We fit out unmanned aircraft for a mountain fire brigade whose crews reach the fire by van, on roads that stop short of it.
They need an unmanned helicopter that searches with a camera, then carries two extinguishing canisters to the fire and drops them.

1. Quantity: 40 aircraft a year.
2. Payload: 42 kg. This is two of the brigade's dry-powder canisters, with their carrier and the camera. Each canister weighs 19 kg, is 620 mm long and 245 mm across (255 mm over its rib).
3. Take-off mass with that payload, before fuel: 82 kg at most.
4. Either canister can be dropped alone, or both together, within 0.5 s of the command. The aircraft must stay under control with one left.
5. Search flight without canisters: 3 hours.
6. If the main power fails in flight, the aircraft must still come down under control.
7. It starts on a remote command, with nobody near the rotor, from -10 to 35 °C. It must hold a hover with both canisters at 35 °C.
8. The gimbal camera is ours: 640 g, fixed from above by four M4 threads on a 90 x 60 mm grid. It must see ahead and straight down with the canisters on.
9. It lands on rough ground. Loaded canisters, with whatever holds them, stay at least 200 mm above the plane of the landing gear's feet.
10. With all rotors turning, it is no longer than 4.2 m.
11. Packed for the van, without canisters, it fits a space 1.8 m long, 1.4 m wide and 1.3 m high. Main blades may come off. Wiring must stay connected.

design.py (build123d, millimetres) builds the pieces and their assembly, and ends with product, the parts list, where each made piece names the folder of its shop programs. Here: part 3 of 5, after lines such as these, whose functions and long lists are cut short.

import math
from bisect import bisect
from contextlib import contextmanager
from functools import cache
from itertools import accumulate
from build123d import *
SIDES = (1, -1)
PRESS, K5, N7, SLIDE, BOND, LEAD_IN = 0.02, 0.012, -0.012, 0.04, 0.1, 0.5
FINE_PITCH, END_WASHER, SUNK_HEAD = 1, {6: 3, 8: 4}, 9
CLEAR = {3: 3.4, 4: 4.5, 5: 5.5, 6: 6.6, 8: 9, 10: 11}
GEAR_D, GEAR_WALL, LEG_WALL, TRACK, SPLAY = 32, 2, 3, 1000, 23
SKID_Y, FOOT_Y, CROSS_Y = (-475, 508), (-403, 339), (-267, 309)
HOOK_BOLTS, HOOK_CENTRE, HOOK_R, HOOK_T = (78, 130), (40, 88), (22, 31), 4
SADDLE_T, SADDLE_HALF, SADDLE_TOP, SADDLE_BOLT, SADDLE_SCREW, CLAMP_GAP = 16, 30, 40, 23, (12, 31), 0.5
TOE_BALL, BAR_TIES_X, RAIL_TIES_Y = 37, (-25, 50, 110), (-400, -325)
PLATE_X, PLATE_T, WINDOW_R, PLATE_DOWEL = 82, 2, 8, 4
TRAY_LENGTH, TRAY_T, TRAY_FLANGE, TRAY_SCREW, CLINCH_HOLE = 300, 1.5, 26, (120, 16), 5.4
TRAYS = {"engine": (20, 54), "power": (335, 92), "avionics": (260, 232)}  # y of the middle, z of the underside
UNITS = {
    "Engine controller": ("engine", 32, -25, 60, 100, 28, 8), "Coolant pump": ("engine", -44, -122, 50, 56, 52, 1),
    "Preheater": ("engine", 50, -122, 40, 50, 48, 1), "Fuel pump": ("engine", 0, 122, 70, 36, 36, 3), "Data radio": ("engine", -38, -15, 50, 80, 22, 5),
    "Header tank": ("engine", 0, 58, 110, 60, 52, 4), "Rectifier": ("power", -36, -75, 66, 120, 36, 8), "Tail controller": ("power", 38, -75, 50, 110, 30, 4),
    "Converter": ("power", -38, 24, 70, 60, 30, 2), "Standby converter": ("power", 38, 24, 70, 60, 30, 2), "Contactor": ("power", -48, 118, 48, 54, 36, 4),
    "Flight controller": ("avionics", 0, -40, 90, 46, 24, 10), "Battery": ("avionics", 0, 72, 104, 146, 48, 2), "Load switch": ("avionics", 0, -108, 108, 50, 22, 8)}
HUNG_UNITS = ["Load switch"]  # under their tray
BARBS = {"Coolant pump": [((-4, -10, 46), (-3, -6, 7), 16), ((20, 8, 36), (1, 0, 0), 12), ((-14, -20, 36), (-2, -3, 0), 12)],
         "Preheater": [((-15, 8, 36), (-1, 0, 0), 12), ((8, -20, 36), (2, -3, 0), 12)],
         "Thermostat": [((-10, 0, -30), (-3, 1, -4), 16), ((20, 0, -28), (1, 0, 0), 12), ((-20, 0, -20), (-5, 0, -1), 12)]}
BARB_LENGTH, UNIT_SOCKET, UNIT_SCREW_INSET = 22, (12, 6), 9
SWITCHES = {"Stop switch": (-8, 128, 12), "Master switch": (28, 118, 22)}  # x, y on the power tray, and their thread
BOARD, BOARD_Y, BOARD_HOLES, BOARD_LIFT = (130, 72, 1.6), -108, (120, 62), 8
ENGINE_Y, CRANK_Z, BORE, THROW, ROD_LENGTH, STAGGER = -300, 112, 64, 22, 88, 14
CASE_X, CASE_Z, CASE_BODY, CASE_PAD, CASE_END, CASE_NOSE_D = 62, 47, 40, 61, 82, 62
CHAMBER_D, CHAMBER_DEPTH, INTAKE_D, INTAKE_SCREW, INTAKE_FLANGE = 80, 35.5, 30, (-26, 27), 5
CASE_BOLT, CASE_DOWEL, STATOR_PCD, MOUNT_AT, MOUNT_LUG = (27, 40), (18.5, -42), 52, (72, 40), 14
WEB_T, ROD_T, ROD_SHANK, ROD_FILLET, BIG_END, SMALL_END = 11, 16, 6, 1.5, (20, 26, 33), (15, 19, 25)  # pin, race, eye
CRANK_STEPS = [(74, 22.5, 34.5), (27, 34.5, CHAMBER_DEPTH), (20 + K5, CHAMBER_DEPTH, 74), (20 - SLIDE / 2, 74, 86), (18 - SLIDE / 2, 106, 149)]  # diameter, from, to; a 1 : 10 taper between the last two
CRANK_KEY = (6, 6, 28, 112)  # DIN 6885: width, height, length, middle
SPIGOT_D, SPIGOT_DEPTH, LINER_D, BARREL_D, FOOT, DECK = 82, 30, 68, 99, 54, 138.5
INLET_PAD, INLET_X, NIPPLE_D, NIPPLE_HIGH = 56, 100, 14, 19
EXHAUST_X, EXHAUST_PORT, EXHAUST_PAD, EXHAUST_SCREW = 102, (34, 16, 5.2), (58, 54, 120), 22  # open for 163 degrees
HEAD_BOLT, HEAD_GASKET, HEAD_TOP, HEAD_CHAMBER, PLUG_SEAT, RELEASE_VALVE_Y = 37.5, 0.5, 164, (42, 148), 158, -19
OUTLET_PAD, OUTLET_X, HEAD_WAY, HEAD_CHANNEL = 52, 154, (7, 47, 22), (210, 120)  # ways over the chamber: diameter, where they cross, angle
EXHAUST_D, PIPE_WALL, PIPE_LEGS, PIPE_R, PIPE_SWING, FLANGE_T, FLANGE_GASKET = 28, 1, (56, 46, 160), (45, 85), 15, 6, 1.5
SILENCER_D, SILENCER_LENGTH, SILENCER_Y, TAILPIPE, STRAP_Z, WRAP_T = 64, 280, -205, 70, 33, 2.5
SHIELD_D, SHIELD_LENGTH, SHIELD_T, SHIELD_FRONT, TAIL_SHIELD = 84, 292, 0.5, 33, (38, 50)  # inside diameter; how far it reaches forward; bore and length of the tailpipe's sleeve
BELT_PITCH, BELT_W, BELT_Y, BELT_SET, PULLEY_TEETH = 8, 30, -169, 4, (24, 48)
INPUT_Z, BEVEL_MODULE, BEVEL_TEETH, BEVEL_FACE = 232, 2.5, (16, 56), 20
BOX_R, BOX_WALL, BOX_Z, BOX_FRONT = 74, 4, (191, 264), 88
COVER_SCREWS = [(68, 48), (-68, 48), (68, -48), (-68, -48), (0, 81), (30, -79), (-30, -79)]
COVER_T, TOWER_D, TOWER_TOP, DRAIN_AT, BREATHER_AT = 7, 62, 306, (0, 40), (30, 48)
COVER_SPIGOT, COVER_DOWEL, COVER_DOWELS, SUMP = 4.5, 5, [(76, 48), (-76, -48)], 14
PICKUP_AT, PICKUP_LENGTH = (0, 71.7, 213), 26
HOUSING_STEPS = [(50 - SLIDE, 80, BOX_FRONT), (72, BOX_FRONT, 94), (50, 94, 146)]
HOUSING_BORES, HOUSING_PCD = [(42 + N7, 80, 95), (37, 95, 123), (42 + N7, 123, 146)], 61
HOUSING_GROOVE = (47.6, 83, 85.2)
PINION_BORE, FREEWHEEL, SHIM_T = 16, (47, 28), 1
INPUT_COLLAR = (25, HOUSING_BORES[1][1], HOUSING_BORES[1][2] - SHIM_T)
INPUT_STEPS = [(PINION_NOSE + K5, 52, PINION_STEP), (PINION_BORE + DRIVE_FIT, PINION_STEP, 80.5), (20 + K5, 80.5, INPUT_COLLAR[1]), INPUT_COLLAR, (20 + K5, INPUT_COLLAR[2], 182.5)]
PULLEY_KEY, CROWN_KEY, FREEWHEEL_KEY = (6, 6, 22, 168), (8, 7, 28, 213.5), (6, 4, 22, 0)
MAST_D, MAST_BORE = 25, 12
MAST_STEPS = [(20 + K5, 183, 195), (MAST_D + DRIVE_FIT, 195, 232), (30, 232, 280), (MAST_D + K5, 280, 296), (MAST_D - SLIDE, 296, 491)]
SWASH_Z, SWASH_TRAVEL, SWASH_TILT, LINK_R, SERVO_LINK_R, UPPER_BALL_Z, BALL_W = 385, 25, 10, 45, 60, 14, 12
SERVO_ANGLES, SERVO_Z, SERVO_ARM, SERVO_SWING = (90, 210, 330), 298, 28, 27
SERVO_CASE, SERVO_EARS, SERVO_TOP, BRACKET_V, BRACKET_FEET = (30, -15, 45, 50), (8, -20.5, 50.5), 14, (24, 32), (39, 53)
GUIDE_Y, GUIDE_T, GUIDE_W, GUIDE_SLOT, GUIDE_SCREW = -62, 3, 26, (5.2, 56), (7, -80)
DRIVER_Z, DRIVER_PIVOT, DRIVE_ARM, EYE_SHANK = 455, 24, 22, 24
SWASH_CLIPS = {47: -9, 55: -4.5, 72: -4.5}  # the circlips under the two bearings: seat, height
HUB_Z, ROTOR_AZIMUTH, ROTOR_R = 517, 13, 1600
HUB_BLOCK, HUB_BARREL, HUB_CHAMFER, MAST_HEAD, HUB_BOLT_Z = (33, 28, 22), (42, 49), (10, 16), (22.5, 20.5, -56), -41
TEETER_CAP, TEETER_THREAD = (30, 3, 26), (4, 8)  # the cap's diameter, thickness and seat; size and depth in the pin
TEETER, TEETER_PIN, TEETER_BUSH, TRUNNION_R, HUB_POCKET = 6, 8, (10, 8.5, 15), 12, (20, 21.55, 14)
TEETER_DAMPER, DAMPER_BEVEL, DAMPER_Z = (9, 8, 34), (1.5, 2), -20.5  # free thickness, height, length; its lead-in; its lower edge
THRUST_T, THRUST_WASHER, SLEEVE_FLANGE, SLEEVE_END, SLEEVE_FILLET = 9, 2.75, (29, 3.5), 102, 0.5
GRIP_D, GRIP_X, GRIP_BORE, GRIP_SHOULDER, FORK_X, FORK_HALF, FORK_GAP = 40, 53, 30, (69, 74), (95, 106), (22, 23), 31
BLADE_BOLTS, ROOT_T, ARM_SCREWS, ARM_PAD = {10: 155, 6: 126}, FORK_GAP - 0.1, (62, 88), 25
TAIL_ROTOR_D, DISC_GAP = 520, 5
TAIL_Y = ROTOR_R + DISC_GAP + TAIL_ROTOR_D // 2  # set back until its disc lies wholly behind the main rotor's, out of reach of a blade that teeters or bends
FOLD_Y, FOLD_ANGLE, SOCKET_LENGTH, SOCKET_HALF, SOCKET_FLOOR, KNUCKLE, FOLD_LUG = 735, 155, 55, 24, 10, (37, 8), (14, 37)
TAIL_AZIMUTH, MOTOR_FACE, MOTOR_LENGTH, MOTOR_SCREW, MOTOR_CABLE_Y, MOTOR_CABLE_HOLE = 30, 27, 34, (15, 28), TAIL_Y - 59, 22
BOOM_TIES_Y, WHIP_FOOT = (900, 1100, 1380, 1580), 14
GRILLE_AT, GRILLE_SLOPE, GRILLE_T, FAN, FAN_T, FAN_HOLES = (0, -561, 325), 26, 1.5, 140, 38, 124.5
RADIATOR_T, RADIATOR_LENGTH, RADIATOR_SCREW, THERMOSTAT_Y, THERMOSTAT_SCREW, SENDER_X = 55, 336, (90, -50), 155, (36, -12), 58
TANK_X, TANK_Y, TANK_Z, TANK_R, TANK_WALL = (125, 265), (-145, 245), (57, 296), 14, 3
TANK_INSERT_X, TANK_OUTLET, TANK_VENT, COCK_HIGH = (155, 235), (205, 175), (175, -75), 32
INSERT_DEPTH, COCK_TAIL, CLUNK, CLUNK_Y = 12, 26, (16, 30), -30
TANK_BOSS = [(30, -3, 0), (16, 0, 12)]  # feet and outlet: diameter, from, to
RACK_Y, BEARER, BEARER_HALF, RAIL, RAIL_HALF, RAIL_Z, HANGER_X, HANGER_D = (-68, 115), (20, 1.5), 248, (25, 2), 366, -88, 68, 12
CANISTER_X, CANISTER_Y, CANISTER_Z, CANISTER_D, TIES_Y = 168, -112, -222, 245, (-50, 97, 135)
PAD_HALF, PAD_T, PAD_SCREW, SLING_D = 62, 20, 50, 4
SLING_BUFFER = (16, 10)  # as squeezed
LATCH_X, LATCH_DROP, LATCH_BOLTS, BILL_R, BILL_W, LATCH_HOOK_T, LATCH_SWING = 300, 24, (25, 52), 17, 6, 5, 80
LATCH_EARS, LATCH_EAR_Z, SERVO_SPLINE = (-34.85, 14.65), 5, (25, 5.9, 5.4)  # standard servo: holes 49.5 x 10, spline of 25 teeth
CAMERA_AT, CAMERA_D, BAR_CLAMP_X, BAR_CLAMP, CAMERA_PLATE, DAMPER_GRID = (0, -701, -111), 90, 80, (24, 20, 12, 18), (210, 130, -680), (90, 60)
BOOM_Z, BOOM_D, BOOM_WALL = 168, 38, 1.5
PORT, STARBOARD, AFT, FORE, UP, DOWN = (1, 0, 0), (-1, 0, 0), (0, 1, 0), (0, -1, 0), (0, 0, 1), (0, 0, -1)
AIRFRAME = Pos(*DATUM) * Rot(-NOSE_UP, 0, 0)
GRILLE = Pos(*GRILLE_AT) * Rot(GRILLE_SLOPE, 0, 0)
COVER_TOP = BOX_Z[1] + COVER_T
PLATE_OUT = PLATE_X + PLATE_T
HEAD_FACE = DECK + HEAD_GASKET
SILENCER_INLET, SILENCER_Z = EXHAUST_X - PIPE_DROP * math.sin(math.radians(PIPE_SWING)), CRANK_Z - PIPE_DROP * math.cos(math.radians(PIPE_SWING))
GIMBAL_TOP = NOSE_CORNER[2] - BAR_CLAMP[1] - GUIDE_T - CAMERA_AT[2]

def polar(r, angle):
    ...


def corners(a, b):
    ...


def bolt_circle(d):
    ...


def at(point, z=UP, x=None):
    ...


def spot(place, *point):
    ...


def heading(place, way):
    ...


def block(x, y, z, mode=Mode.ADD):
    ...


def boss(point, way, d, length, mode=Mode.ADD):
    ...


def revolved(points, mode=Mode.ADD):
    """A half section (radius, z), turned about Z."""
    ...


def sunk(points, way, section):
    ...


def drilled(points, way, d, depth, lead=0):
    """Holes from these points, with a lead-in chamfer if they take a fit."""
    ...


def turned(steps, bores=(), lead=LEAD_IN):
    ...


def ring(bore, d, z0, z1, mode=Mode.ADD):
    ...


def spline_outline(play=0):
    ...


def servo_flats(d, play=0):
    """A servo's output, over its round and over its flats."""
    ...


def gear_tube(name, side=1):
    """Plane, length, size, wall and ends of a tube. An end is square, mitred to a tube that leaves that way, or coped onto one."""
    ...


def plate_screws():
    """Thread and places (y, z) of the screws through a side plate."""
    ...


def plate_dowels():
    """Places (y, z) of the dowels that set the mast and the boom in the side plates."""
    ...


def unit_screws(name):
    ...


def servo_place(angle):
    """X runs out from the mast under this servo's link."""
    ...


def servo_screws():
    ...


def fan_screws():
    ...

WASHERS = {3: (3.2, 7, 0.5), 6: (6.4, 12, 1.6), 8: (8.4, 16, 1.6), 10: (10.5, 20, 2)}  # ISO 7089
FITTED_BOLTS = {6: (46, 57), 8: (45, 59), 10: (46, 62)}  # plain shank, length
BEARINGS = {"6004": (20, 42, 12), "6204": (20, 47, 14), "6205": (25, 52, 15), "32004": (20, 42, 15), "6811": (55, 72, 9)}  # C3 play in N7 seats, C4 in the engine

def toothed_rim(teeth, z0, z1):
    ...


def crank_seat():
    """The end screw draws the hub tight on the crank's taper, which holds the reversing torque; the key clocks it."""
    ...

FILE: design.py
def make_clutch_hub():
    with BuildPart() as hub:
        turned([(89.9, 86, 106), (28, 106, 150)])
        ring(36, 66, 86, 100, Mode.SUBTRACT)
        with PolarLocations(40, 3):  # three lined shoes
            with Locations((0, 0, 96)):
                Box(24, 6, 20, mode=Mode.SUBTRACT)
        crank_seat()
    return hub.part


def make_clutch_drum():
    with BuildPart() as drum:
        turned([(96, 88, 110), (68, 110, 114)])
        toothed_rim(PULLEY_TEETH[0], 114, 148)
        boss((0, 0, 148), UP, 68, 1.5)
        drilled([(0, 0, 88)], UP, 90, 18.5)
        drilled([(0, 0, 88)], UP, 28.05, 62)
    return drum.part


def make_generator_stator():
    with BuildPart() as stator:
        turned([(CASE_NOSE_D, CASE_END, 88), (70, 88, 122)])
        with PolarLocations(40, 12):
            with Locations((0, 0, 109)):
                Box(16, 14, 26)
        drilled([(0, 0, 88)], UP, 61, 34)
        ring(34, 70, 86, 88)
        drilled([(0, 0, CASE_END)], UP, 34, 6)
        drilled([(x, y, CASE_END) for x, y in bolt_circle(STATOR_PCD)], UP, CLEAR[4], 6)
    return stator.part


def make_generator_rotor():
    with BuildPart() as rotor:
        revolved([(0, 86), (16, 86), (16, 125), (49, 125), (49, 94), (54, 94), (54, 129), (14, 131), (14, 150), (0, 150)])
        drilled([(*polar(32, a), 124) for a in range(0, 360, 60)], UP, 18, 8)
        crank_seat()
    return rotor.part


def make_piston():
    with BuildPart() as piston:
        turned([(BORE - 0.08, -25, 12), (BORE - 0.3, 12, 28)])  # the hot ring belt is relieved
        drilled([(0, 0, -25)], UP, BORE - 6, 43)
        ring(BORE - 5.1, BORE, 23, 24.5, Mode.SUBTRACT)
        for s in SIDES:
            boss((s * (ROD_T / 2 + 0.5), 0, 0), (s, 0, 0), 23, 21)
        drilled([(-BORE / 2, 0, 0)], PORT, SMALL_END[0] + N7, BORE)
    return piston.part


def make_throttle_body():
    """Reed valve, throttle with its servo, injector and air filter."""
    with BuildPart() as part:
        block((-33, 33), (-34, 34), (0, INTAKE_FLANGE))
        turned([(34, 0, 55), (76, 55, 105)], lead=2)
        block((15, 48), (-12, 10), (14, 50))
        boss((0, 0, 28), STARBOARD, 12, 40)
        drilled([(0, 0, 0)], UP, INTAKE_D, 98)
        drilled([(s * INTAKE_SCREW[0], s * INTAKE_SCREW[1], 0) for s in SIDES], UP, CLEAR[5], INTAKE_FLANGE)
        for s in SIDES:
            block((-50, 50), (s * 18, s * 50), (54, 110), Mode.SUBTRACT)
    return part.part


def make_radiator():
    low, top = -FAN_T - RADIATOR_T, -FAN_T
    with BuildPart() as part:
        block((-FAN / 2, FAN / 2), (-RADIATOR_LENGTH / 2, RADIATOR_LENGTH / 2), (low, top))
        with Locations((0, 0, low + RADIATOR_T / 2)):  # air ways between the tubes
            with GridLocations(10, 1, 11, 1):
                Box(6, 2 * FAN - 10, RADIATOR_T, mode=Mode.SUBTRACT)
        for x, y in corners(1, RADIATOR_SCREW[0]):
            boss((x * PLATE_X, y, RADIATOR_SCREW[1]), (-x, 0, 0), 14, 14)
            drilled([(x * PLATE_X, y, RADIATOR_SCREW[1])], (-x, 0, 0), 5, 12)
        drilled([(s * THERMOSTAT_SCREW[0], THERMOSTAT_Y + THERMOSTAT_SCREW[1], low) for s in SIDES], UP, 5, 10)
        drilled([(s * 12, THERMOSTAT_Y, low) for s in SIDES], UP, 16, 30)  # to and from its two passes
        boss((SENDER_X, THERMOSTAT_Y, low), DOWN, 10, 8)  # temperature sender
        boss((0, RADIATOR_LENGTH / 2, top - 15), AFT, 28, 36)  # header tank and cap
        drilled([(x, y, top) for x, y in fan_screws()], DOWN, 4, 12)
    return part.part


def barbs(unit):
    for root, way, d in BARBS.get(unit, []):
        boss(root, way, d, BARB_LENGTH)


def make_thermostat():
    """Flanged under the radiator. Below 80 C it leads the water of both heads straight back to the pump."""
    with BuildPart() as part:
        with BuildSketch():
            with Locations((0, -3)):
                RectangleRounded(2 * THERMOSTAT_SCREW[0] + 12, 30, 6)
        extrude(amount=-4)
        with BuildSketch():
            RectangleRounded(50, 24, 6)
        extrude(amount=-38)
        barbs("Thermostat")
        drilled([(s * 12, 0, 0) for s in SIDES], DOWN, 16, 12)
        drilled([(s * THERMOSTAT_SCREW[0], THERMOSTAT_SCREW[1], 0) for s in SIDES], DOWN, CLEAR[5], 4)
    return part.part


def make_fan_frame():
    with BuildPart() as frame:
        with BuildSketch():
            RectangleRounded(FAN - 0.4, FAN - 0.4, 6)
            Circle(FAN / 2 - 3, mode=Mode.SUBTRACT)
            with GridLocations(FAN_HOLES, FAN_HOLES, 2, 2):
                Circle(CLEAR[4] / 2, mode=Mode.SUBTRACT)
        extrude(amount=FAN_T)
        with BuildSketch():
            Circle(22)
            for angle in (45, -45):
                Rectangle(FAN, 6, rotation=angle)
        extrude(amount=3)
        boss((0, 0, 0), UP, 12, 16)
    return frame.part


def make_fan_wheel():
    with BuildPart() as wheel:
        boss((0, 0, 3.5), UP, 56, FAN_T - 6)
        with PolarLocations(42, 7):
            with Locations((0, 0, FAN_T / 2)):
                Box(44, 34, 1.5, rotation=(50, 0, 0))
        drilled([(0, 0, 3.5)], UP, 12.1, 12.55)
    return wheel.part


def make_swash_ball():
    with BuildPart() as ball:
        Sphere(20.3)
        Box(50, 50, 28, mode=Mode.INTERSECT)
        drilled([(0, 0, -14)], UP, MAST_D, 28)
    return ball.part


def make_swash_race():
    with BuildPart() as race:
        turned([(47, -9, 9)])
        Sphere(20.35, mode=Mode.SUBTRACT)
    return race.part


def make_link_ball():
    with BuildPart() as ball:
        Sphere(5.5)
        Cylinder(2.9, BALL_W)
        Cylinder(2.02, BALL_W, mode=Mode.SUBTRACT)
    return ball.part


def make_link_eye():
    """The shank points along +X."""
    with BuildPart() as eye:
        Cylinder(7.5, 4)
        boss((6, 0, 0), PORT, 3.9, 5)
        boss((10, 0, 0), PORT, 7, EYE_SHANK - 10)
        Sphere(5.55, mode=Mode.SUBTRACT)
        drilled([(EYE_SHANK, 0, 0)], STARBOARD, 4, 12)
    return eye.part


def make_eye_bolt():
    with BuildPart() as bolt:
        Cylinder(5, 8)
        boss((3, 0, 0), PORT, 4, 37)
        Cylinder(2.05, 8, mode=Mode.SUBTRACT)
    return bolt.part


def make_swash_servo_case():
    """Output along +Z from the case's top."""
    wide, low, high, deep = SERVO_CASE
    ears = SERVO_TOP - BRACKET_V[0]
    with BuildPart() as case:
        block((-wide / 2, wide / 2), (low, high), (-deep, 0))
        fillet(case.edges().filter_by(Axis.Z), 3)
        block((-wide / 2 + 2, wide / 2 - 2), (low - 10, high + 10), (ears, ears + 3))
        drilled([(s * SERVO_EARS[0], y, ears) for s in SIDES for y in SERVO_EARS[1:]], UP, CLEAR[4], 3)
        drilled([(0, 0, 0)], DOWN, 12.1, 8)
    return case.part


def make_servo_output(d, high, thread):
    with BuildPart() as output:
        turned([(d, -8, 1)], lead=0)
        with BuildSketch():
            SlotOverall(*servo_flats(d))
        extrude(amount=high)
        chamfer(output.edges().group_by(Axis.Z)[-1], 0.3)
        drilled([(0, 0, high)], DOWN, thread, 10)
    return output.part


def make_release_servo_case():
    with BuildPart() as case:
        block((-30.3, 10.1), (-10, 10), (-37, 0))
        fillet(case.edges().filter_by(Axis.Z), 2)
        block((-37.4, 17.2), (-9, 9), (-10, -7.5))
        drilled([(x, s * LATCH_EAR_Z, -10) for x in LATCH_EARS for s in SIDES], UP, CLEAR[3], 3)
        drilled([(0, 0, 0)], DOWN, 8.1, 8)
    return case.part


def make_release_servo_output():
    with BuildPart() as output:
        turned([(8, -8, 1.5)], lead=0)
        with BuildSketch():
            Polygon(*spline_outline(), align=None)
        extrude(amount=5.5)
        drilled([(0, 0, 5.5)], DOWN, 3, 10)
    return output.part


# ---------------------------------------------------------------- bought equipment
def make_unit(name):
    """A boxed unit with two tapped feet, keyed sockets on top and any hose nipples it needs."""
    wide, long, high = UNITS[name][3:6]
    with BuildPart() as unit:
        with BuildSketch():
            RectangleRounded(wide, long, 5)
        extrude(amount=high)
        chamfer(unit.edges().group_by(Axis.Z)[-1], 1.5)
        for x, y in unit_sockets(name):
            boss((x, y, high), UP, *UNIT_SOCKET)
        barbs(name)
        drilled([(x, y, 0) for x, y in unit_screws(name)], UP, 4, 9)
    return unit.part


def unit_sockets(name):
    """Along the unit's longer side, in two rows if one would be crowded."""
    wide, long, _, count = UNITS[name][3:]
    span = max(wide, long) - 20
    rows = (0,) if span >= 15 * (count - 1) else (-12, 12)
    steps = count // len(rows) - 1
    places = [(span * (k / steps - 0.5) if steps else span / 2, v) for v in rows for k in range(steps + 1)]
    return [(u, v) if wide > long else (v, u) for u, v in places]


def make_tail_stator():
    with BuildPart() as stator:
        turned([(78, 0, 8), (74, 8, 26), (15, 26, 30)])
        drilled([(x, y, 0) for x, y in corners(*MOTOR_SCREW)], UP, 4, 9)
    return stator.part


def make_tail_bell():
    with BuildPart() as bell:
        turned([(87, 9, MOTOR_LENGTH - 3), (40, MOTOR_LENGTH - 3, MOTOR_LENGTH + 2)], lead=1.5)
        drilled([(0, 0, 9)], UP, 75, 18)
        drilled([(0, 0, 9)], UP, 15.05, 21.05)
        drilled([(*polar(29, a), 26) for a in range(0, 360, 45)], UP, 12, 6)
        drilled([(0, s * 11, MOTOR_LENGTH + 2) for s in SIDES], DOWN, 4, 8)
    return bell.part


def make_boom_grommet():
    """As it lies in the boom's wall, about the boom's axis."""
    with BuildPart() as grommet:
        boss((0, 0, 0), STARBOARD, MOTOR_CABLE_HOLE + 4, BOOM_D)
        ring(BOOM_D - 2 * BOOM_WALL, BOOM_D, -20, 20, Mode.SUBTRACT)
        boss((0, 0, 0), STARBOARD, MOTOR_CABLE_HOLE, BOOM_D)
        ring(BOOM_D - 2 * BOOM_WALL - 1.6, BOOM_D + 1.6, -20, 20, Mode.INTERSECT)
        drilled([(0, 0, 0)], STARBOARD, MOTOR_CABLE_HOLE - 2, BOOM_D)
    return grommet.part


def make_lead_tie(d, leads):
    """Round a tube and the two leads that run beside it, this far toward +X."""
    with BuildPart() as tie:
        with BuildSketch():
            for grow, mode in ((1.2, Mode.ADD), (0, Mode.SUBTRACT)):
                (x0, y0), (x1, y1) = (polar(r + grow, math.degrees(math.acos((d / 2 - 5) / leads))) for r in (d / 2, 5))
                with BuildLine():
                    ThreePointArc((x0, y0), (-d / 2 - grow, 0), (x0, -y0))
                    Line((x0, -y0), (leads + x1, -y1))
                    ThreePointArc((leads + x1, -y1), (leads + 5 + grow, 0), (leads + x1, y1))
                    Line((leads + x1, y1), (x0, y0))
                make_face(mode=mode)
        extrude(amount=4)
    return tie.part


def make_rack_tie():
    """Round a rack rail and the servo's lead on top of it."""
    half = RAIL[0] / 2
    with BuildPart() as tie:
        with BuildSketch(Plane.YZ):
            inside = Polygon((-half, -half), (half, -half), (half, half), (1.5, half + 4), (-1.5, half + 4), (-half, half), align=None)
            offset(amount=1.2)
            add(inside, mode=Mode.SUBTRACT)
        extrude(amount=2, both=True)
    return tie.part


def make_grille_trim():
    with BuildPart() as trim:
        with BuildSketch(Plane.XY.offset(-2)):
            RectangleRounded(FAN + 8, 2 * FAN + 10, 8)
        extrude(amount=GRILLE_T + 5)
        fillet(trim.edges().group_by(Axis.Z)[-1], 2)
        for wide, long, z0, z1 in ((FAN, 2 * FAN, -2, 0), (FAN + 2, 2 * FAN + 4, 0, GRILLE_T), (FAN - 6, 2 * FAN - 4, 0, 10)):
            with BuildSketch(Plane.XY.offset(z0)):
                RectangleRounded(wide, long, 5)
            extrude(amount=z1 - z0, mode=Mode.SUBTRACT)
    return trim.part


def make_tail_propeller():
    """A pusher: its thrust is to port, against the torque of a rotor that turns clockwise from above."""
    rows = [(12, 24, 7, 0), (45, 34, 5, 20), (90, 46, 4, 24), (170, 36, 3, 13), (235, 22, 2, 10), (TAIL_ROTOR_D / 2, 12, 1.5, 9)]  # radius, chord, thickness, pitch
    with BuildPart() as propeller:
        for x, chord, thick, angle in rows:
            with BuildSketch(Plane.YZ.offset(x)):
                with Locations((0, 5)):
                    Ellipse(chord / 2, thick / 2, rotation=-angle)
        add(loft(), rotation=(0, 0, 180))
        boss((0, 0, 0), UP, 38, 10)
        drilled([(0, s * 11, 0) for s in SIDES], UP, CLEAR[4], 10)
    return propeller.part


def make_antenna(*rows, stud=7):
    """On an M5 stud; rows: diameter, height."""
    with BuildPart() as antenna:
        revolved([(0, -stud), (2.5, -stud), (2.5, 0), *[(d / 2, z) for d, z in rows], (0, rows[-1][1])])
    return antenna.part


def make_whip_foot():
    """Stays on the boom with its lead; the whip's rod unscrews from it."""
    with BuildPart() as foot:
        turned([(5, -7, 0), (13, 0, WHIP_FOOT)], lead=0.3)
        drilled([(0, 0, WHIP_FOOT)], DOWN, 5, 8)
    return foot.part


def make_tail_lamp():
    """Hangs along +Z from its stud and shines along +X, 25 degrees down."""
    beam = at((0, 0, 58), (math.cos(math.radians(25)), 0, math.sin(math.radians(25))))
    with BuildPart() as lamp:
        add(beam * revolved([(0, -46), (22, -46), (32, -34), (34, 18), (39, 22), (39, 40), (33, 40), (33, 35), (0, 35)], Mode.PRIVATE))
        drilled([spot(beam, *polar(r, a), 35) for r, a in [(0, 0), *[(20, a) for a in range(0, 360, 60)]]], heading(beam, DOWN), 16, 4)
        turned([(5, -7, 2.5), (20, 2.5, 9), (12, 9, 30)])
    return lamp.part


def make_video_transmitter():
    with BuildPart() as part:
        block((-38, 38), (-16, 16), (0, 22))
        fillet(part.edges().filter_by(Axis.Y), 3)
        drilled([(s * 25, 0, 0) for s in SIDES], UP, 4, 9)
    return part.part


def make_gimbal_base():
    """About the ball's centre: damper plate, quick release and pan motor."""
    top = GIMBAL_TOP
    with BuildPart() as base:
        with BuildSketch(Plane.XY.offset(top - 21)):
            RectangleRounded(DAMPER_GRID[0] + 20, DAMPER_GRID[1] + 20, 10)
        extrude(amount=3)
        for x, y in corners(*DAMPER_GRID):
            boss((x / 2, y / 2, top), DOWN, 16, 18)
            drilled([(x / 2, y / 2, top)], DOWN, 4, 9)
        block((-24, 24), (-24, 24), (top - 40, top - 21))
        boss((0, 0, 60.1), UP, 38, top - 100)
        boss((0, 0, 52), UP, 12, 10)
    return base.part


def make_gimbal_arm():
    with BuildPart() as arm:
        with BuildSketch(Plane.YZ):
            Polygon((0, 50), (44, 50), (70, 24), (70, 0), (82, 0), (82, 30), (50, 60), (0, 60), align=None)
        extrude(amount=13, both=True)
        boss((0, 0, 50), UP, 38, 10)
        boss((0, 58.1, 0), AFT, 42, 26)  # roll motor
        drilled([(0, 0, 60)], DOWN, 12.1, 8.1)
        drilled([(0, 58.1, 0)], AFT, 12.1, 8)
    return arm.part


def make_gimbal_fork():
    with BuildPart() as fork:
        with BuildSketch():
            RectangleRounded(96, 116, 34)
            RectangleRounded(82, 98, 30, mode=Mode.SUBTRACT)
            Rectangle(100, 60, align=(Align.CENTER, Align.MAX), mode=Mode.SUBTRACT)
        extrude(amount=11, both=True)
        for s in SIDES:
            boss((s * 41, 0, 0), (s, 0, 0), 34, 8)  # tilt motor and its bearing
            boss((s * 34, 0, 0), (s, 0, 0), 12, 8)
        boss((0, 51, 0), AFT, 40, 7)
        boss((0, 58, 0), AFT, 12, 8)
    return fork.part


def make_camera_ball():
    with BuildPart() as ball:
        Sphere(CAMERA_D / 2)
        block((-40, 40), (-40, 50), (-50, 50), Mode.INTERSECT)
        sunk([(0, -40, 0)], AFT, [(0, 3), (7, 4), (11, 6), (15, 6), (18, 0), (0, 0)])  # lens
        for s in SIDES:
            drilled([(s * 40, 0, 0)], (-s, 0, 0), 12.1, 6.1)
    return ball.part


def make_canister():
    """Along +Z from the centre of its round nose."""
    r = CANISTER_D / 2
    with BuildPart() as canister:
        with BuildSketch(Plane.XZ):
            with BuildLine():
                ThreePointArc((0, -r), polar(r, -45), (r, 0))
                Polyline((r, 0), (r, 18), (r + 5, 21), (r + 5, 28), (r, 31), (r, 268))
                shoulder = TangentArc((r, 268), (r - 16, 322), tangent=(0, 1))
                Polyline(shoulder @ 1, (46, 430), (0, 430), (0, -r))
            make_face()
        revolve(axis=Axis.Z)
    return canister.part


def make_canister_tail():
    with BuildPart() as tail:
        turned([(102, 430, 496)], lead=4)
        drilled([(0, 0, 496)], DOWN, 84, 30)
        with BuildSketch(Plane.XZ):
            Polygon((48, 432), (88, 362), (98, 362), (98, 496), (48, 490), align=None)
        fin = extrude(amount=1.5, both=True)
        for angle in (90, 180, 270):
            add(fin, rotation=(0, 0, angle))
    return tail.part


def make_sling():
    """About the canister's axis: an M5 stud inboard, an eye for the hook outboard."""
    r, top = (CANISTER_D + SLING_D) / 2, RAIL_Z - CANISTER_Z
    eye = Vector(LATCH_X - CANISTER_X, 0, top - LATCH_DROP - BILL_R + BILL_W / 2 - 4.1)
    x, z = polar(r, math.degrees(math.atan2(eye.Z, eye.X) - math.acos(r / eye.length)))
    way = (Vector(x, 0, z) - eye).normalized()
    with BuildPart() as sling:
        with BuildLine():
            Line((-r, 0, top - 8), (-r, 0, 0))
            ThreePointArc((-r, 0, 0), (0, 0, -r), (x, 0, z))
            Line((x, 0, z), eye + way * 12)
        with BuildSketch(Plane((-r, 0, top - 8))):
            Circle(SLING_D / 2)
        sweep()
        boss((-r, 0, top - 10), UP, 5, RAIL[0] + SLING_BUFFER[1] + 20)
        boss(eye + way * 7.5, way, 6, 14)  # ferrule
        with Locations(at(eye, AFT)):
            Torus(7, SLING_D / 2)
    return sling.part


def make_toe_cap():
    r = TOE_BALL / 2
    with BuildPart() as cap:
        with Locations((0, 0, math.sqrt(r**2 - (GEAR_D / 2)**2))):
            Sphere(r)
        split(bisect_by=Plane.XY)
        boss((0, 0, 0), DOWN, GEAR_D - 2 * GEAR_WALL, 14)
    return cap.part


def make_tube_cap(d, wall):
    with BuildPart() as cap:
        with BuildSketch(Plane.XZ):
            with BuildLine():
                Polyline((0, 10), (0, -14), (d / 2 - wall, -14), (d / 2 - wall, 0), (d / 2, 0), (d / 2, 3))
                TangentArc((0, 10), (d / 2, 3), tangent=(1, 0))
            make_face()
        revolve(axis=Axis.Z)
    return cap.part


# ---------------------------------------------------------------- where each copy goes, in the order of assembly
PLACES, BODIES, JOINS, JOINTS, LOOPS, DRIVES, STOPS = {}, {"airframe": []}, [], [], [], [], []
BENCH = [[]]  # the steps of the product, and of the groups being built aside


def put(piece, *places, body="airframe"):
    """Names new copies of a piece at places in the airframe."""
    copies = PLACES.setdefault(piece, [])
    names = [f"{piece}-{len(copies) + k + 1}" for k in range(len(places))]
    copies += [AIRFRAME * place for place in places]
    BODIES.setdefault(body, []).extend(names)
    return names


def point(p):
    return [round(v, 4) for v in spot(AIRFRAME, *p)]


def direction(way):
    return [round(v, 6) for v in heading(AIRFRAME, way)]


def step(names, way, travel=60):
    BENCH[-1].append({"put": names, **({"in_place": way} if isinstance(way, str) else {"from": direction(way), "travel": travel} if BENCH[-1] else {})})


def fit(piece, *places, way=None, travel=60, body="airframe", to=None, by="press"):
    """Puts copies in, from their own +Z unless a way is given, and joins them to another copy."""
    names = put(piece, *places, body=body)
    step(names, heading(places[0], UP) if way is None else way, travel)
    JOINS.extend([name, other, by] for name in names for other in ([to] if isinstance(to, str) else to or []))
    return names[0]


def steer(piece, place, *moves, body="airframe"):
    """Puts a copy in by straight moves in its own axes, given from its place outward."""
    BENCH[-1].append({"put": put(piece, place, body=body), "path": [direction(heading(place, move)) for move in moves]})


def screws(d, length, *places, body="airframe", kind="Cap screw", sunk=0):
    """Cap screws are of class 12.9. Every screw without a lock nut goes in with thread lock."""
    return fit(f"{kind} M{d}x{length}", *places, travel=length + sunk + 2, body=body)


def bolts(d, length, grip, *places, body="airframe", kind="Cap screw"):
    name = screws(d, length, *places, body=body, kind=kind)
    fit(f"Lock nut M{d}", *[p * Pos(0, 0, -grip) * FLIP for p in places], travel=length - grip + 2, body=body)
    return name


def fitted_bolt(d, grip, place, body):
    fit(f"Fitted bolt M{d}", place, travel=FITTED_BOLTS[d][1] + 2, body=body)
    fit(f"Plain washer M{d}", place * Pos(0, 0, -grip) * FLIP, travel=20, body=body)
    fit(f"Lock nut M{d}", place * Pos(0, 0, -grip - WASHERS[d][2]) * FLIP, travel=20, body=body)


def bearing(size, place, way, outer, inner, housing=None, shaft=None, travel=60, by="press"):
    """Both rings, each on its body."""
    rings = put(f"Bearing {size} outer", place, body=outer) + put(f"Bearing {size} inner", place, body=inner)
    step(rings, way, travel)
    JOINS.extend([ring_name, seat, by] for ring_name, seat in zip(rings, (housing, shaft)) if seat)
    return rings


def key_place(d, key):
    return at((d / 2 - 0.6 * key[1], 0, key[3]), PORT, UP)


@contextmanager
def group(name, way, travel):
    BENCH.append([])
    yield
    steps = BENCH.pop()
    BENCH[-1].append({"group": name, "steps": steps})
    step(["@" + name], way, travel)


def joint(name, kind, on, moves, where, axis, **more):
    JOINTS.append({"name": name, "type": kind, "on": on, "moves": moves, "at": point(where), "axis": direction(axis), **more})


def loop(a, b, where, axis, **more):
    LOOPS.append({"between": [a, b], "at": point(where), "axis": direction(axis), **more})


FLIP, HERE, GROUND = Rot(180, 0, 0), Pos(0, 0, 0), AIRFRAME.inverse()
MAST = Rot(0, 0, ROTOR_AZIMUTH)
HEAD, SWASH = MAST * Pos(0, 0, HUB_Z), Pos(0, 0, SWASH_Z)
INPUT, ENGINE = at((0, 0, INPUT_Z), FORE, UP), Pos(0, ENGINE_Y, CRANK_Z)
TAIL_MOTOR = at((-MOTOR_FACE, TAIL_Y, BOOM_Z), STARBOARD, AFT)
SHORT_WHIP = Pos(0, FOLD_Y + 8 - SOCKET_LENGTH, BOOM_Z - SOCKET_HALF) * FLIP
THERMOSTAT = GRILLE * Pos(0, THERMOSTAT_Y, -FAN_T - RADIATOR_T)
HAND = {1: "port", -1: "starboard"}


def on_boom(y, z=0, x=0):
    return Pos(x, y, BOOM_Z + z)


def on_tray(kind, x=0, y=0, z=0):
    return Pos(x, TRAYS[kind][0] + y, TRAYS[kind][1] + z)


def cylinder_place(side):
    return ENGINE * at((0, side * STAGGER, 0), (side, 0, 0), FORE)


def head_place(side):
    """With its outlet up."""
    return cylinder_place(side) * Rot(0, 0, 90 + 90 * side)


def water_inlet(side):
    return cylinder_place(side) * at((-INLET_PAD, 0, INLET_X), STARBOARD)


def water_outlet(side):
    return head_place(side) * at((0, OUTLET_PAD, OUTLET_X), AFT)


def tank_outlet(side):
    return at((side * TANK_OUTLET[0], TANK_OUTLET[1], TANK_Z[0] + TANK_BOSS[0][1]), DOWN, (side, 0, 0))


def clunk_place(side):
    """The weighted pick-up follows the fuel along the tank's floor on its soft hose."""
    return at((side * TANK_OUTLET[0], CLUNK_Y, TANK_Z[0] + TANK_WALL + CLUNK[0] / 2), AFT, UP)


def unit_place(name):
    kind, x, y = UNITS[name][:3]
    return on_tray(kind, x, y) * Rot(0, 180, 0) if name in HUNG_UNITS else on_tray(kind, x, y, TRAY_T)


def switch_place(name):
    return on_tray("power", *SWITCHES[name][:2], TRAY_T)


def through_plate(side, what):
    return [at((side * PLATE_OUT, y, z), (side, 0, 0)) for y, z in plate_screws()[what][1]]


def fit_landing_gear():
    def tube(piece, name, side, way, *to):
        place = GROUND * gear_tube(name, side)[0].location
        return fit(piece, place, way=heading(place, UP) if way is None else way, to=list(to), by="weld")  # TIG

    front = tube("Front cross tube", "front cross tube", 1, UP)
    legs = []
    for s in SIDES:
        leg = tube(f"Front leg {HAND[s]}", "front leg", s, (s, 0, 0), front)
        skid = tube("Skid", "skid", s, heading(GROUND * gear_tube("front leg", s)[0].location, DOWN), leg)
        tube("Toe", "toe", s, FORE, skid)
        legs.append(tube(f"Rear leg {HAND[s]}", "rear leg", s, None, skid))
    tube("Rear cross tube", "rear cross tube", 1, UP, *legs)
    tube("Nose bar", "nose bar", 1, UP, *[tube("Nose rail", "nose rail", s, None, front) for s in SIDES])
    for n, s in enumerate(SIDES, 1):
        for name in ("toe", "skid"):
            plane, length, *_ = gear_tube(name, s)
            fit(f"{name.capitalize()} cap", GROUND * plane.offset(length).location, to=f"{name.capitalize()}-{n}")
        leg = GROUND * gear_tube("front leg", s)[0].location
        fit("Wheel hook", leg * at((0, -s * (GEAR_D + HOOK_T) / 2 + HOOK_T / 2, 0), FORE, PORT), way=heading(leg, (0, -s, 0)))
        bolts(5, 45, GEAR_D + HOOK_T, *[leg * at((0, s * GEAR_D / 2, z), (0, s, 0)) for z in HOOK_BOLTS])
    for y in CROSS_Y:
        places = [Pos(s * (PLATE_X - SADDLE_T / 2), y, 0) for s in SIDES]
        fit("Saddle", *places)
        fit("Saddle cap", *[p * FLIP for p in places])
        screws(5, 30, *[p * at((0, s * SADDLE_BOLT, -20), DOWN) for p in places for s in SIDES])


def fit_link(name, rod, ends, way):
    """A ball link at each end of a threaded rod. Each end: the ball's place, with +Z toward its screw's head, body, screw length."""
    (a, body_a, _), (b, body_b, _) = ends
    along = (b.position - a.position).normalized()
    with group(name, way, 12):
        fit(rod, at((a.position + b.position) / 2, along), body=name)
        for (ball, body, _), s in zip(ends, SIDES):
            fit("Jam nut M4", at(ball.position + along * s * EYE_SHANK, along * s), way=along * -s, travel=15, body=name)
            step(put("Link eye", at(ball.position, heading(ball, UP), along * s), body=name) + put("Link ball", ball, body=body), along * -s, 15)
    for ball, body, length in ends:
        screws(4, length, ball * Pos(0, 0, BALL_W / 2), body=body)
    joint(name, "ball", body_a, name, a.position, heading(a, UP), range={"tilt": [-20, 20], "lean": [-20, 20], "turn": [-32, 32]})
    loop(name, body_b, b.position, along, type="ball")


def fit_dowels(unit, *places):
    for s in SIDES:
        fit("Dowel 4x16", *[at((s * (PLATE_X - 13), y, z), (s, 0, 0)) for y, z in places], to=unit)

def fit_gearbox():
    case = fit("Gearbox case", HERE)
    fit("Drain plug", at((*DRAIN_AT, BOX_Z[0] - SUMP), DOWN))
    with group("mast", UP, 100):  # its bearings are pressed on by their inner rings; case and cover, warmed to 80 C, drop over them
        mast = fit("Mast", MAST, body="rotor")
        fit("Mast plug", Pos(0, 0, MAST_STEPS[0][1]), way=DOWN, body="rotor", to=mast)
        fit("Crown key", MAST * key_place(MAST_D, CROWN_KEY), body="rotor")
        fit("Crown gear", MAST * Pos(0, 0, INPUT_Z) * FLIP, body="rotor", to=mast)  # the fits of both gears hold twice the peak torque without key or flats
        bearing("6004", Pos(0, 0, MAST_STEPS[0][1]), DOWN, "airframe", "rotor", case, mast)
        lift = bearing("6205", Pos(0, 0, MAST_STEPS[3][1]), UP, "airframe", "rotor", None, mast, travel=230)
    with group("input cartridge", FORE, 60):
        housing = fit("Input housing", INPUT)
        fit("Housing O-ring", INPUT * Pos(0, 0, sum(HOUSING_GROOVE[1:]) / 2), way=AFT)
        inner = bearing("32004", INPUT * Pos(0, 0, HOUSING_BORES[0][1]), AFT, "airframe", "input shaft", housing)  # back to back; 2400 h at the rated torque
        shaft = fit("Input shaft", INPUT, body="input shaft", to=inner[1], travel=110)
        fit("Input shim", INPUT * Pos(0, 0, INPUT_COLLAR[2]), body="input shaft", travel=70)  # chosen for the measured pair of bearings: 0.01 to 0.03 of end play
        bearing("32004", INPUT * Pos(0, 0, HOUSING_BORES[2][1]), FORE, "airframe", "input shaft", housing, shaft)
        fit("Shaft seal 25", INPUT * Pos(0, 0, HOUSING_BORES[2][2]) * FLIP, way=FORE, to=housing)
        fit("Seal sleeve", INPUT * Pos(0, 0, HOUSING_BORES[2][1] + BEARINGS["32004"][2]), body="input shaft")
        fit("Bevel pinion", INPUT, way=AFT, body="input shaft", to=shaft)
        toe = INPUT * Pos(0, 0, INPUT_STEPS[0][1] - 0.5) * FLIP
        fit("Washer M6", toe, body="input shaft")
        screws(6, 16, toe * Pos(0, 0, END_WASHER[6]), body="input shaft")
    screws(5, 16, *[INPUT * Pos(x, y, HOUSING_STEPS[1][2]) for x, y in bolt_circle(HOUSING_PCD)])
    wheel = INPUT * Pos(0, 0, -BELT_Y)
    fit("Pulley key", INPUT * key_place(20, PULLEY_KEY), body="input shaft")
    with group("pulley", FORE, 60):
        freewheel = fit("Freewheel", wheel, body="input shaft")
        fit("Freewheel key", wheel * key_place(FREEWHEEL[0], FREEWHEEL_KEY), body="input shaft")
        fit("Large pulley", wheel * FLIP, body="input shaft", to=freewheel)
        fit("Circlip 47", wheel * FLIP * Pos(0, 0, -FREEWHEEL[1] / 2) * Rot(0, 0, 180), way=FORE, body="input shaft")
    fit("Washer M8", wheel * Pos(0, 0, 14), body="input shaft")
    screws(8, 20, wheel * Pos(0, 0, 14 + END_WASHER[8]), body="input shaft")  # with thread lock; the key takes the torque
    fit("Dowel 5x16", *[Pos(x, y, COVER_TOP - 16) for x, y in COVER_DOWELS], to=case)
    fit("Cover O-ring", Pos(0, 0, BOX_Z[1] - 1.6))
    with group("cover", UP, 260):
        cover = fit("Gearbox cover", HERE, to=lift[0])
        fit("Shaft seal 25", Pos(0, 0, TOWER_TOP) * FLIP, way=UP, to=cover)
    screws(5, 16, *[Pos(x, y, COVER_TOP) for x, y in COVER_SCREWS])
    fit("Breather", Pos(*BREATHER_AT, COVER_TOP))
    fit("Speed pickup", at(PICKUP_AT, AFT))  # counts the crown gear's teeth, past clutch and freewheel
    fit("Pickup nut", at((0, BOX_FRONT, PICKUP_AT[2]), AFT))
    fit_dowels(case, *plate_dowels()["gearbox"])
    joint("rotor", "hinge", "airframe", "rotor", (0, 0, MAST_STEPS[3][1]), UP)
    joint("input shaft", "hinge", "airframe", "input shaft", spot(INPUT, 0, 0, 110), FORE)


def fit_swashplate():
    with group("swashplate", UP, 150):
        upper = fit("Rotating ring", MAST * SWASH, body="rotating ring")
        race, ball = put("Swash race", SWASH, body="rotating ring") + put("Swash ball", SWASH, body="swash ball")
        step([race, ball], DOWN)
        JOINS.append([race, upper, "press"])
        clips = {seat: SWASH * Pos(0, 0, z) for seat, z in SWASH_CLIPS.items()}
        fit("Circlip 47", clips[47], way=DOWN, body="rotating ring")
        with group("fixed ring", DOWN, 40):
            lower = fit("Fixed ring", SWASH, body="fixed ring")
            bearing("6811", clips[72], DOWN, "fixed ring", "rotating ring", lower, upper, by="glue")  # retaining compound against creep; the circlips take the links' pull
            fit("Circlip 72", clips[72], way=DOWN, body="fixed ring")
            fit("Guide pin", at((0, 11 + BALL_W / 2 - SERVO_LINK_R, SWASH_Z), FORE), body="fixed ring", to=lower)
        fit("Circlip 55", clips[55], way=DOWN, body="rotating ring")
    joint("collective", "slide", "rotor", "swash ball", SWASH.position, UP, range=[-SWASH_TRAVEL / 2, SWASH_TRAVEL / 2])
    joint("cyclic", "ball", "swash ball", "rotating ring", SWASH.position, UP, range={"tilt": [-SWASH_TILT, SWASH_TILT], "lean": [-SWASH_TILT, SWASH_TILT], "turn": [-2, 2]})
    joint("swash bearing", "hinge", "rotating ring", "fixed ring", SWASH.position, UP)
    loop("airframe", "fixed ring", (0, GUIDE_Y - GUIDE_T / 2, SWASH_Z), AFT, type="slot", along=direction(UP))
    for n, angle in enumerate(SERVO_ANGLES, 1):
        place, name, u = servo_place(angle), f"servo {n}", SERVO_LINK_R + SERVO_ARM
        shaft = place * at((u, SERVO_TOP, SERVO_Z), FORE, PORT)
        arm = place * at((u, BALL_W / 2, SERVO_Z), AFT, STARBOARD)
        with group(name, heading(place, PORT), 12):
            fit("Servo bracket", place)
            unit = put("Swash servo case", shaft) + put("Swash servo output", shaft, body=name)
            step(unit, heading(shaft, UP))
            screws(4, 10, *[place * at((x, BRACKET_V[0] - 3, z), FORE) for x, z in servo_screws()])
            fit("Servo arm", arm, way=heading(shaft, UP), body=name)  # its screw holds it; retaining compound fills the play at the flats
            screws(4, 10, arm * FLIP, body=name)
        screws(4, 18, *[place * Pos(x, sum(BRACKET_V) / 2, SERVO_Z + SERVO_CASE[1] - 0.5) for x in BRACKET_FEET])
        joint(name, "hinge", "airframe", name, shaft.position, heading(shaft, DOWN), range=[-SERVO_SWING, SERVO_SWING])
        DRIVES.append({"joint": name, "by": unit, "rated": 6, "peak": 12, "speed": 300})
        fit_link(f"servo link {n}", "Servo rod", [(place * at((SERVO_LINK_R, 0, SERVO_Z), FORE), name, 18),
                                                  (place * at((SERVO_LINK_R, 0, SWASH_Z), PORT), "fixed ring", 20)], heading(place, (1, -1, 0)))


def fit_rotor_head():
    driver = MAST * Pos(0, 0, DRIVER_Z)
    pivot, knee, ball = driver * Pos(DRIVER_PIVOT, 0, 0), driver * Pos(DRIVER_PIVOT + DRIVE_ARM, 0, 0), MAST * at((LINK_R, 0, SWASH_Z + UPPER_BALL_Z), PORT)
    across, down = heading(MAST, AFT), (ball.position - knee.position).normalized()
    with group("scissors", UP, 130):
        fit("Swash driver", driver, body="rotor")
        arm = fit("Drive arm", pivot, body="drive arm")
        fit("Drive link", at(knee.position, across, down), way=down, body="drive link")
        fit("Dowel 4x16", *[p * at((0, -8, 0), AFT) for p in (pivot, knee)], body="drive arm", to=arm)
        fit("Jam nut M4", at(ball.position - down * EYE_SHANK, -down), way=down, travel=15, body="drive link")
        step(put("Link eye", at(ball.position, down.cross(across), -down), body="drive link") + put("Link ball", ball, body="rotating ring"), down, 15)
    bolts(4, 40, 34, driver * at((0, 17, 0), AFT), body="rotor")
    screws(4, 20, ball * Pos(0, 0, BALL_W / 2), body="rotating ring")
    joint("drive arm", "hinge", "rotor", "drive arm", pivot.position, across, range=[-35, 35])
    joint("drive link", "hinge", "drive arm", "drive link", knee.position, across, range=[-30, 30])
    loop("drive link", "rotating ring", ball.position, down, type="ball")
    head = fit("Mast head", HEAD, body="rotor")
    fitted_bolt(8, 2 * MAST_HEAD[0], HEAD * at((MAST_HEAD[0], 0, HUB_BOLT_Z), PORT), "rotor")
    arms = [HEAD * Rot(0, 0, angle) for angle in (0, 180)]
    for place in arms:
        fit("Teeter bush", place * at((0, MAST_HEAD[1], 0), AFT), body="rotor", to=head)
        damper = fit("Teeter damper", place * at((TRUNNION_R, 0, DAMPER_Z), FORE, PORT), way=heading(place, PORT), body="rotor", to=head, by="glue")
    hub = fit("Hub", HEAD, body="hub")
    fit("Spindle", HEAD * at((0, 0, 0), PORT, AFT), body="hub", travel=150)
    fit("Teeter pin", HEAD * at((0, 0, 0), AFT), body="hub")
    joint("teeter", "hinge", "rotor", "hub", HEAD.position, across, range=[-TEETER, TEETER], holds_by=[damper, hub])
    STOPS.extend({"joint": "teeter", "at": s * TEETER, "between": [hub, head]} for s in SIDES)
    for n, place in enumerate(arms, 1):
        name, span, out = f"blade {n}", place * at((0, 0, 0), PORT), heading(place, PORT)
        cap = place * at((0, -TEETER_CAP[2], 0), FORE)
        fit("Teeter cap", cap, body="hub")
        screws(4, 10, cap * Pos(0, 0, TEETER_CAP[1]), body="hub", kind="Countersunk screw")
        fit("Grip ring", span * Pos(0, 0, HUB_BARREL[1]), body="hub")
        with group(f"grip {n}", out, 50):
            grip = fit("Blade grip", place, body=name)
            fit("Grip bearing", span * Pos(0, 0, GRIP_X), way=-out, body=name, to=grip, by="glue")  # retaining compound
            thrust = span * Pos(0, 0, GRIP_SHOULDER[1])
            step(put("Thrust housing washer", thrust, body=name) + put("Thrust shaft washer", thrust, body="hub"), out, 110)  # the blade pulls with 19 kN
            fit("Thrust sleeve", span, body="hub", travel=110)
            fit("Grip bearing", thrust * Pos(0, 0, THRUST_T + SLEEVE_FLANGE[1] + SLEEVE_FILLET), travel=110, body=name, to=grip, by="glue")
            fit("Pitch arm", place, way=heading(place, FORE), body=name)
            screws(5, 16, *[place * at((x, -ARM_PAD - 7, 0), FORE) for x in ARM_SCREWS], body=name)
        fit("Cap screw M10x20", span * Pos(0, 0, SLEEVE_END), body="hub", travel=110)
        joint(f"pitch {n}", "hinge", "hub", name, spot(span, 0, 0, GRIP_SHOULDER[1]), -out, range=[-16, 16])
    for n, place in enumerate(arms, 1):
        fit_link(f"pitch link {n}", "Pitch rod", [(place * at((0, -LINK_R, 0), FORE), f"blade {n}", 18),
                                                  (place * at((0, -LINK_R, SWASH_Z + UPPER_BALL_Z - HUB_Z), FORE), "rotating ring", 20)], heading(place, FORE))
    fit("Swash guide", Pos(0, GUIDE_Y, COVER_TOP), way=FORE, travel=20)
    screws(4, 8, *[Pos(s * GUIDE_SCREW[0], GUIDE_SCREW[1], COVER_TOP + GUIDE_T) for s in SIDES])


def fit_blades():
    for n, angle in enumerate((0, 180), 1):
        place, name = HEAD * Rot(0, 0, angle), f"blade {n}"
        with group(name, heading(place, PORT), 80):
            spar = fit("Blade spar", place, body=name)
            fit("Main blade", place, body=name, to=spar, by="glue")  # epoxy; then painted, and balanced in pairs
        for d, x in BLADE_BOLTS.items():
            fitted_bolt(d, 2 * FORK_HALF[1], place * Pos(x, 0, FORK_HALF[1]), name)


def fit_engine():
    reach = math.sqrt(ROD_LENGTH**2 - THROW**2)
    halves = {s: ENGINE * at((0, 0, 0), (0, s, 0), (0, 0, s)) for s in SIDES}
    web, shafts, cases = fit("Crank web", halves[1], body="crank"), {}, {}
    joint("crank", "hinge", "airframe", "crank", ENGINE.position, FORE)
    for s, half in halves.items():
        name, way = f"{HAND[s]} rod", (0, s, 0)
        rod = ENGINE * at((0, s * STAGGER, s * THROW), way, (s * reach, 0, -s * THROW))
        pin = fit("Crank pin", half * Pos(THROW, 0, -WEB_T / 2), body="crank", to=web)
        with group(name, way, 40):
            fit("Connecting rod", rod, body=name)
            fit("Big end bearing", rod * Pos(0, 0, -ROD_T / 2), body=name)
            fit("Small end bearing", rod * Pos(ROD_LENGTH, 0, -ROD_T / 2), body=name)
        shafts[s] = fit("Crank half", half, body="crank", to=pin)  # pressed up in a jig, and trued between centres to 0.02
        joint(name, "hinge", "crank", name, rod.position, AFT)
    for s, half in halves.items():
        place = ENGINE * Rot(0, 0, 90 - 90 * s)
        # A puller in the crank's end thread draws each half on by its bearing's inner ring, so that neither balls nor crank pins take the force
        with group(f"crankcase {len(cases) + 1}", (0, s, 0), 160):
            cases[s] = fit("Crankcase half", place)  # warmed to 120 C, it stands on its nose to take the main bearing
            bearing("6204", half * Pos(0, 0, CHAMBER_DEPTH), (0, -s, 0), "airframe", "crank", cases[s], shafts[s])
            fit("Dowel 4x16", place * at((CASE_DOWEL[0], 8, CASE_DOWEL[1]), FORE), to=cases[s])
    for s, half in halves.items():
        screws(6, 55, *[ENGINE * at((s * CASE_BOLT[0], s * CASE_BODY, z * CASE_BOLT[1]), (0, s, 0)) for z in SIDES], sunk=CASE_PAD - CASE_BODY)
        bearing("6004", half * Pos(0, 0, CASE_END - 20), (0, s, 0), "airframe", "crank", cases[s], shafts[s], travel=100)  # by a sleeve on both rings
        fit("Shaft seal 20", half * Pos(0, 0, CASE_END) * FLIP, way=(0, s, 0), travel=80, to=cases[s])
    for s, half in halves.items():
        name, place = f"{HAND[s]} piston", cylinder_place(s)
        piston = fit("Piston", place * Pos(0, 0, reach), body=name)
        fit("Piston seal ring", place * Pos(0, 0, reach + 23), way="opened", body=name)
        fit("Wrist pin", place * at((-28, 0, reach), PORT), body=name, to=piston)
        with group(f"{HAND[s]} cylinder", (s, 0, 0), 80):  # its foot, its gasket and the crankcase's joint are closed with flange sealant
            barrel = fit("Cylinder", place)
            fit("Cylinder liner", place, travel=90, to=barrel)
        fit("Head gasket", place * (Pos(0, 0, HEAD_FACE) * FLIP if s > 0 else Pos(0, 0, DECK)), way=(s, 0, 0))
        fit("Cylinder head", head_place(s))
        screws(6, 120, *[place * Pos(x, y, HEAD_TOP) for x, y in corners(HEAD_BOLT, HEAD_BOLT)])
        fit("Spark plug", place * Pos(0, 0, PLUG_SEAT))
        fit("Decompression valve", head_place(s) * Pos(0, RELEASE_VALVE_Y, HEAD_TOP))
        fit("Crank key", half * key_place(18, CRANK_KEY), body="crank")
        joint(name, "slide", "airframe", name, spot(place, 0, 0, reach), (s, 0, 0), range=[ROD_LENGTH - THROW - reach, ROD_LENGTH + THROW - reach])
        loop(f"{HAND[s]} rod", name, spot(place, 0, 0, reach), AFT)
    step(put("Clutch hub", halves[1], body="crank") + put("Clutch drum", halves[1], body="crank"), AFT, 80)
    fit("Generator stator", halves[-1], travel=80)
    screws(4, 14, *[halves[-1] * Pos(x, y, CASE_END + 6) for x, y in bolt_circle(STATOR_PCD)])
    fit("Generator rotor", halves[-1], body="crank", travel=80)
    for half in halves.values():
        end = half * Pos(0, 0, CRANK_STEPS[-1][2] + 1)
        fit("Washer M8", end, body="crank")
        screws(8, 20, end * Pos(0, 0, END_WASHER[8]), body="crank")
    fit("Throttle body", ENGINE * Pos(0, 0, CASE_Z))
    screws(5, 12, *[ENGINE * Pos(s * INTAKE_SCREW[0], s * INTAKE_SCREW[1], CASE_Z + INTAKE_FLANGE) for s in SIDES])


def fit_tray(kind):
    tray_name = fit(f"{kind.capitalize()} tray", on_tray(kind))
    for s in SIDES:
        fit("Clinch nut", *[on_tray(kind) * at((s * (PLATE_X - TRAY_T), y * TRAY_SCREW[0], TRAY_SCREW[1]), (-s, 0, 0)) for y in SIDES], to=tray_name)
    for name, (where, *_) in UNITS.items():
        if where == kind:
            fit(name, unit_place(name))
            screws(4, 10, *[unit_place(name) * Pos(u, v, -TRAY_T) * FLIP for u, v in unit_screws(name)])
    if kind == "power":  # both switches are worked from under the open tail, behind the canisters
        for name, nut in zip(SWITCHES, ("Switch nut", "Master switch nut")):
            fit(name, switch_place(name))
            fit(nut, switch_place(name) * Pos(0, 0, -TRAY_T) * FLIP)
    if kind == "engine":
        fit("Tank bearer", *[Pos(0, y, TRAYS[kind][1] - BEARER[0] / 2) for y in RACK_Y], way=DOWN)
        hangers = [Pos(s * HANGER_X, y, 0) for y in RACK_Y for s in SIDES]
        fit("Rack hanger", *hangers, way=DOWN)
        screws(6, 16, *[p * Pos(0, 0, TRAYS[kind][1] + TRAY_T) for p in hangers])
    if kind == "avionics":
        feet = [on_tray(kind, x / 2, BOARD_Y + y / 2) for x, y in corners(*BOARD_HOLES)]
        fit("Standoff", *[p * Pos(0, 0, TRAY_T) for p in feet])
        screws(3, 5, *[p * FLIP for p in feet])
        fit("Distribution board", on_tray(kind, 0, BOARD_Y, TRAY_T + BOARD_LIFT))
        screws(3, 5, *[p * Pos(0, 0, TRAY_T + BOARD_LIFT + BOARD[2]) for p in feet])


def screw_to_plate(side, what, which=slice(None)):
    places = through_plate(side, what)[which]
    if what == "posts":
        for piece, place in zip(("Nose post", "Nose post", "Upper tail post", "Lower tail post")[which], places):
            fit(piece, place)
    elif what == "engine":
        screws(6, 16, *places, kind="Flange screw")
    else:
        screws(plate_screws()[what][0], 8 if what == "trays" else 12, *places)


def fit_exhaust():
    """The pipes lean inboard as they drop, away from the hood."""
    ports = {s: cylinder_place(s) * at((EXHAUST_PAD[0], 0, EXHAUST_X), PORT, AFT) for s in SIDES}
    pipes = [Pos(spot(place, 0, 0, FLANGE_GASKET)) * Rot(0, s * PIPE_SWING, 0) for s, place in ports.items()]
    can = at((0, SILENCER_Y, SILENCER_Z), PORT, FORE)
    fit("Exhaust gasket", *ports.values(), travel=3)
    with group("exhaust", FORE, 120):
        body = fit("Silencer", can)
        for s in SIDES:
            fit("Silencer end", can * at((0, 0, s * SILENCER_LENGTH / 2), (0, 0, s)), to=body, by="weld")
        fit("Tailpipe", can * at((0, 14, 0), AFT), to=body, by="weld")
        stands = [can * Rot(0, 0, turn) * Pos(0, 0, s * 45) for s in SIDES for turn in (-35, 65)]
        fit("Shield foot", *stands, way=DOWN, to=body, by="weld")
        shield = fit("Silencer shield", can, way=DOWN, to=[f"Shield foot-{n + 1}" for n in range(len(stands))], by="weld")  # plug-welded from outside
        for s in SIDES:
            fit("Shield end", can * at((0, 0, s * SHIELD_LENGTH / 2), (0, 0, s)), to=shield, by="weld")
        fit("Tailpipe shield", can * at((0, 36.5, 0), AFT), to=shield, by="weld")
        fit("Silencer strap", *[at(can.position + (x, 0, 0), PORT, AFT) for x in (PLATE_OUT, -PLATE_OUT - PLATE_T)], way=UP, to=body, by="weld")
        for pipe, place in zip(pipes, ports.values()):
            tube = fit("Exhaust pipe", pipe, way=FORE, to=body, by="weld")
            fit("Exhaust flange", place * Pos(0, 0, FLANGE_GASKET), way=AFT, travel=20, to=tube, by="weld")
    BENCH[-1][-1] = {"put": ["@exhaust"], "path": [direction((0, -8, 0)), direction((0, 0, -320))]}
    for s, place in ports.items():
        screws(5, 16, *[place * Pos(x * EXHAUST_SCREW, 0, FLANGE_GASKET + FLANGE_T) for x in SIDES], kind="Hexagon screw")
        bolts(6, 14, 2 * PLATE_T, through_plate(s, "silencer")[0] * Pos(0, 0, PLATE_T))
    fit("Exhaust wrap", *pipes, way="wound")
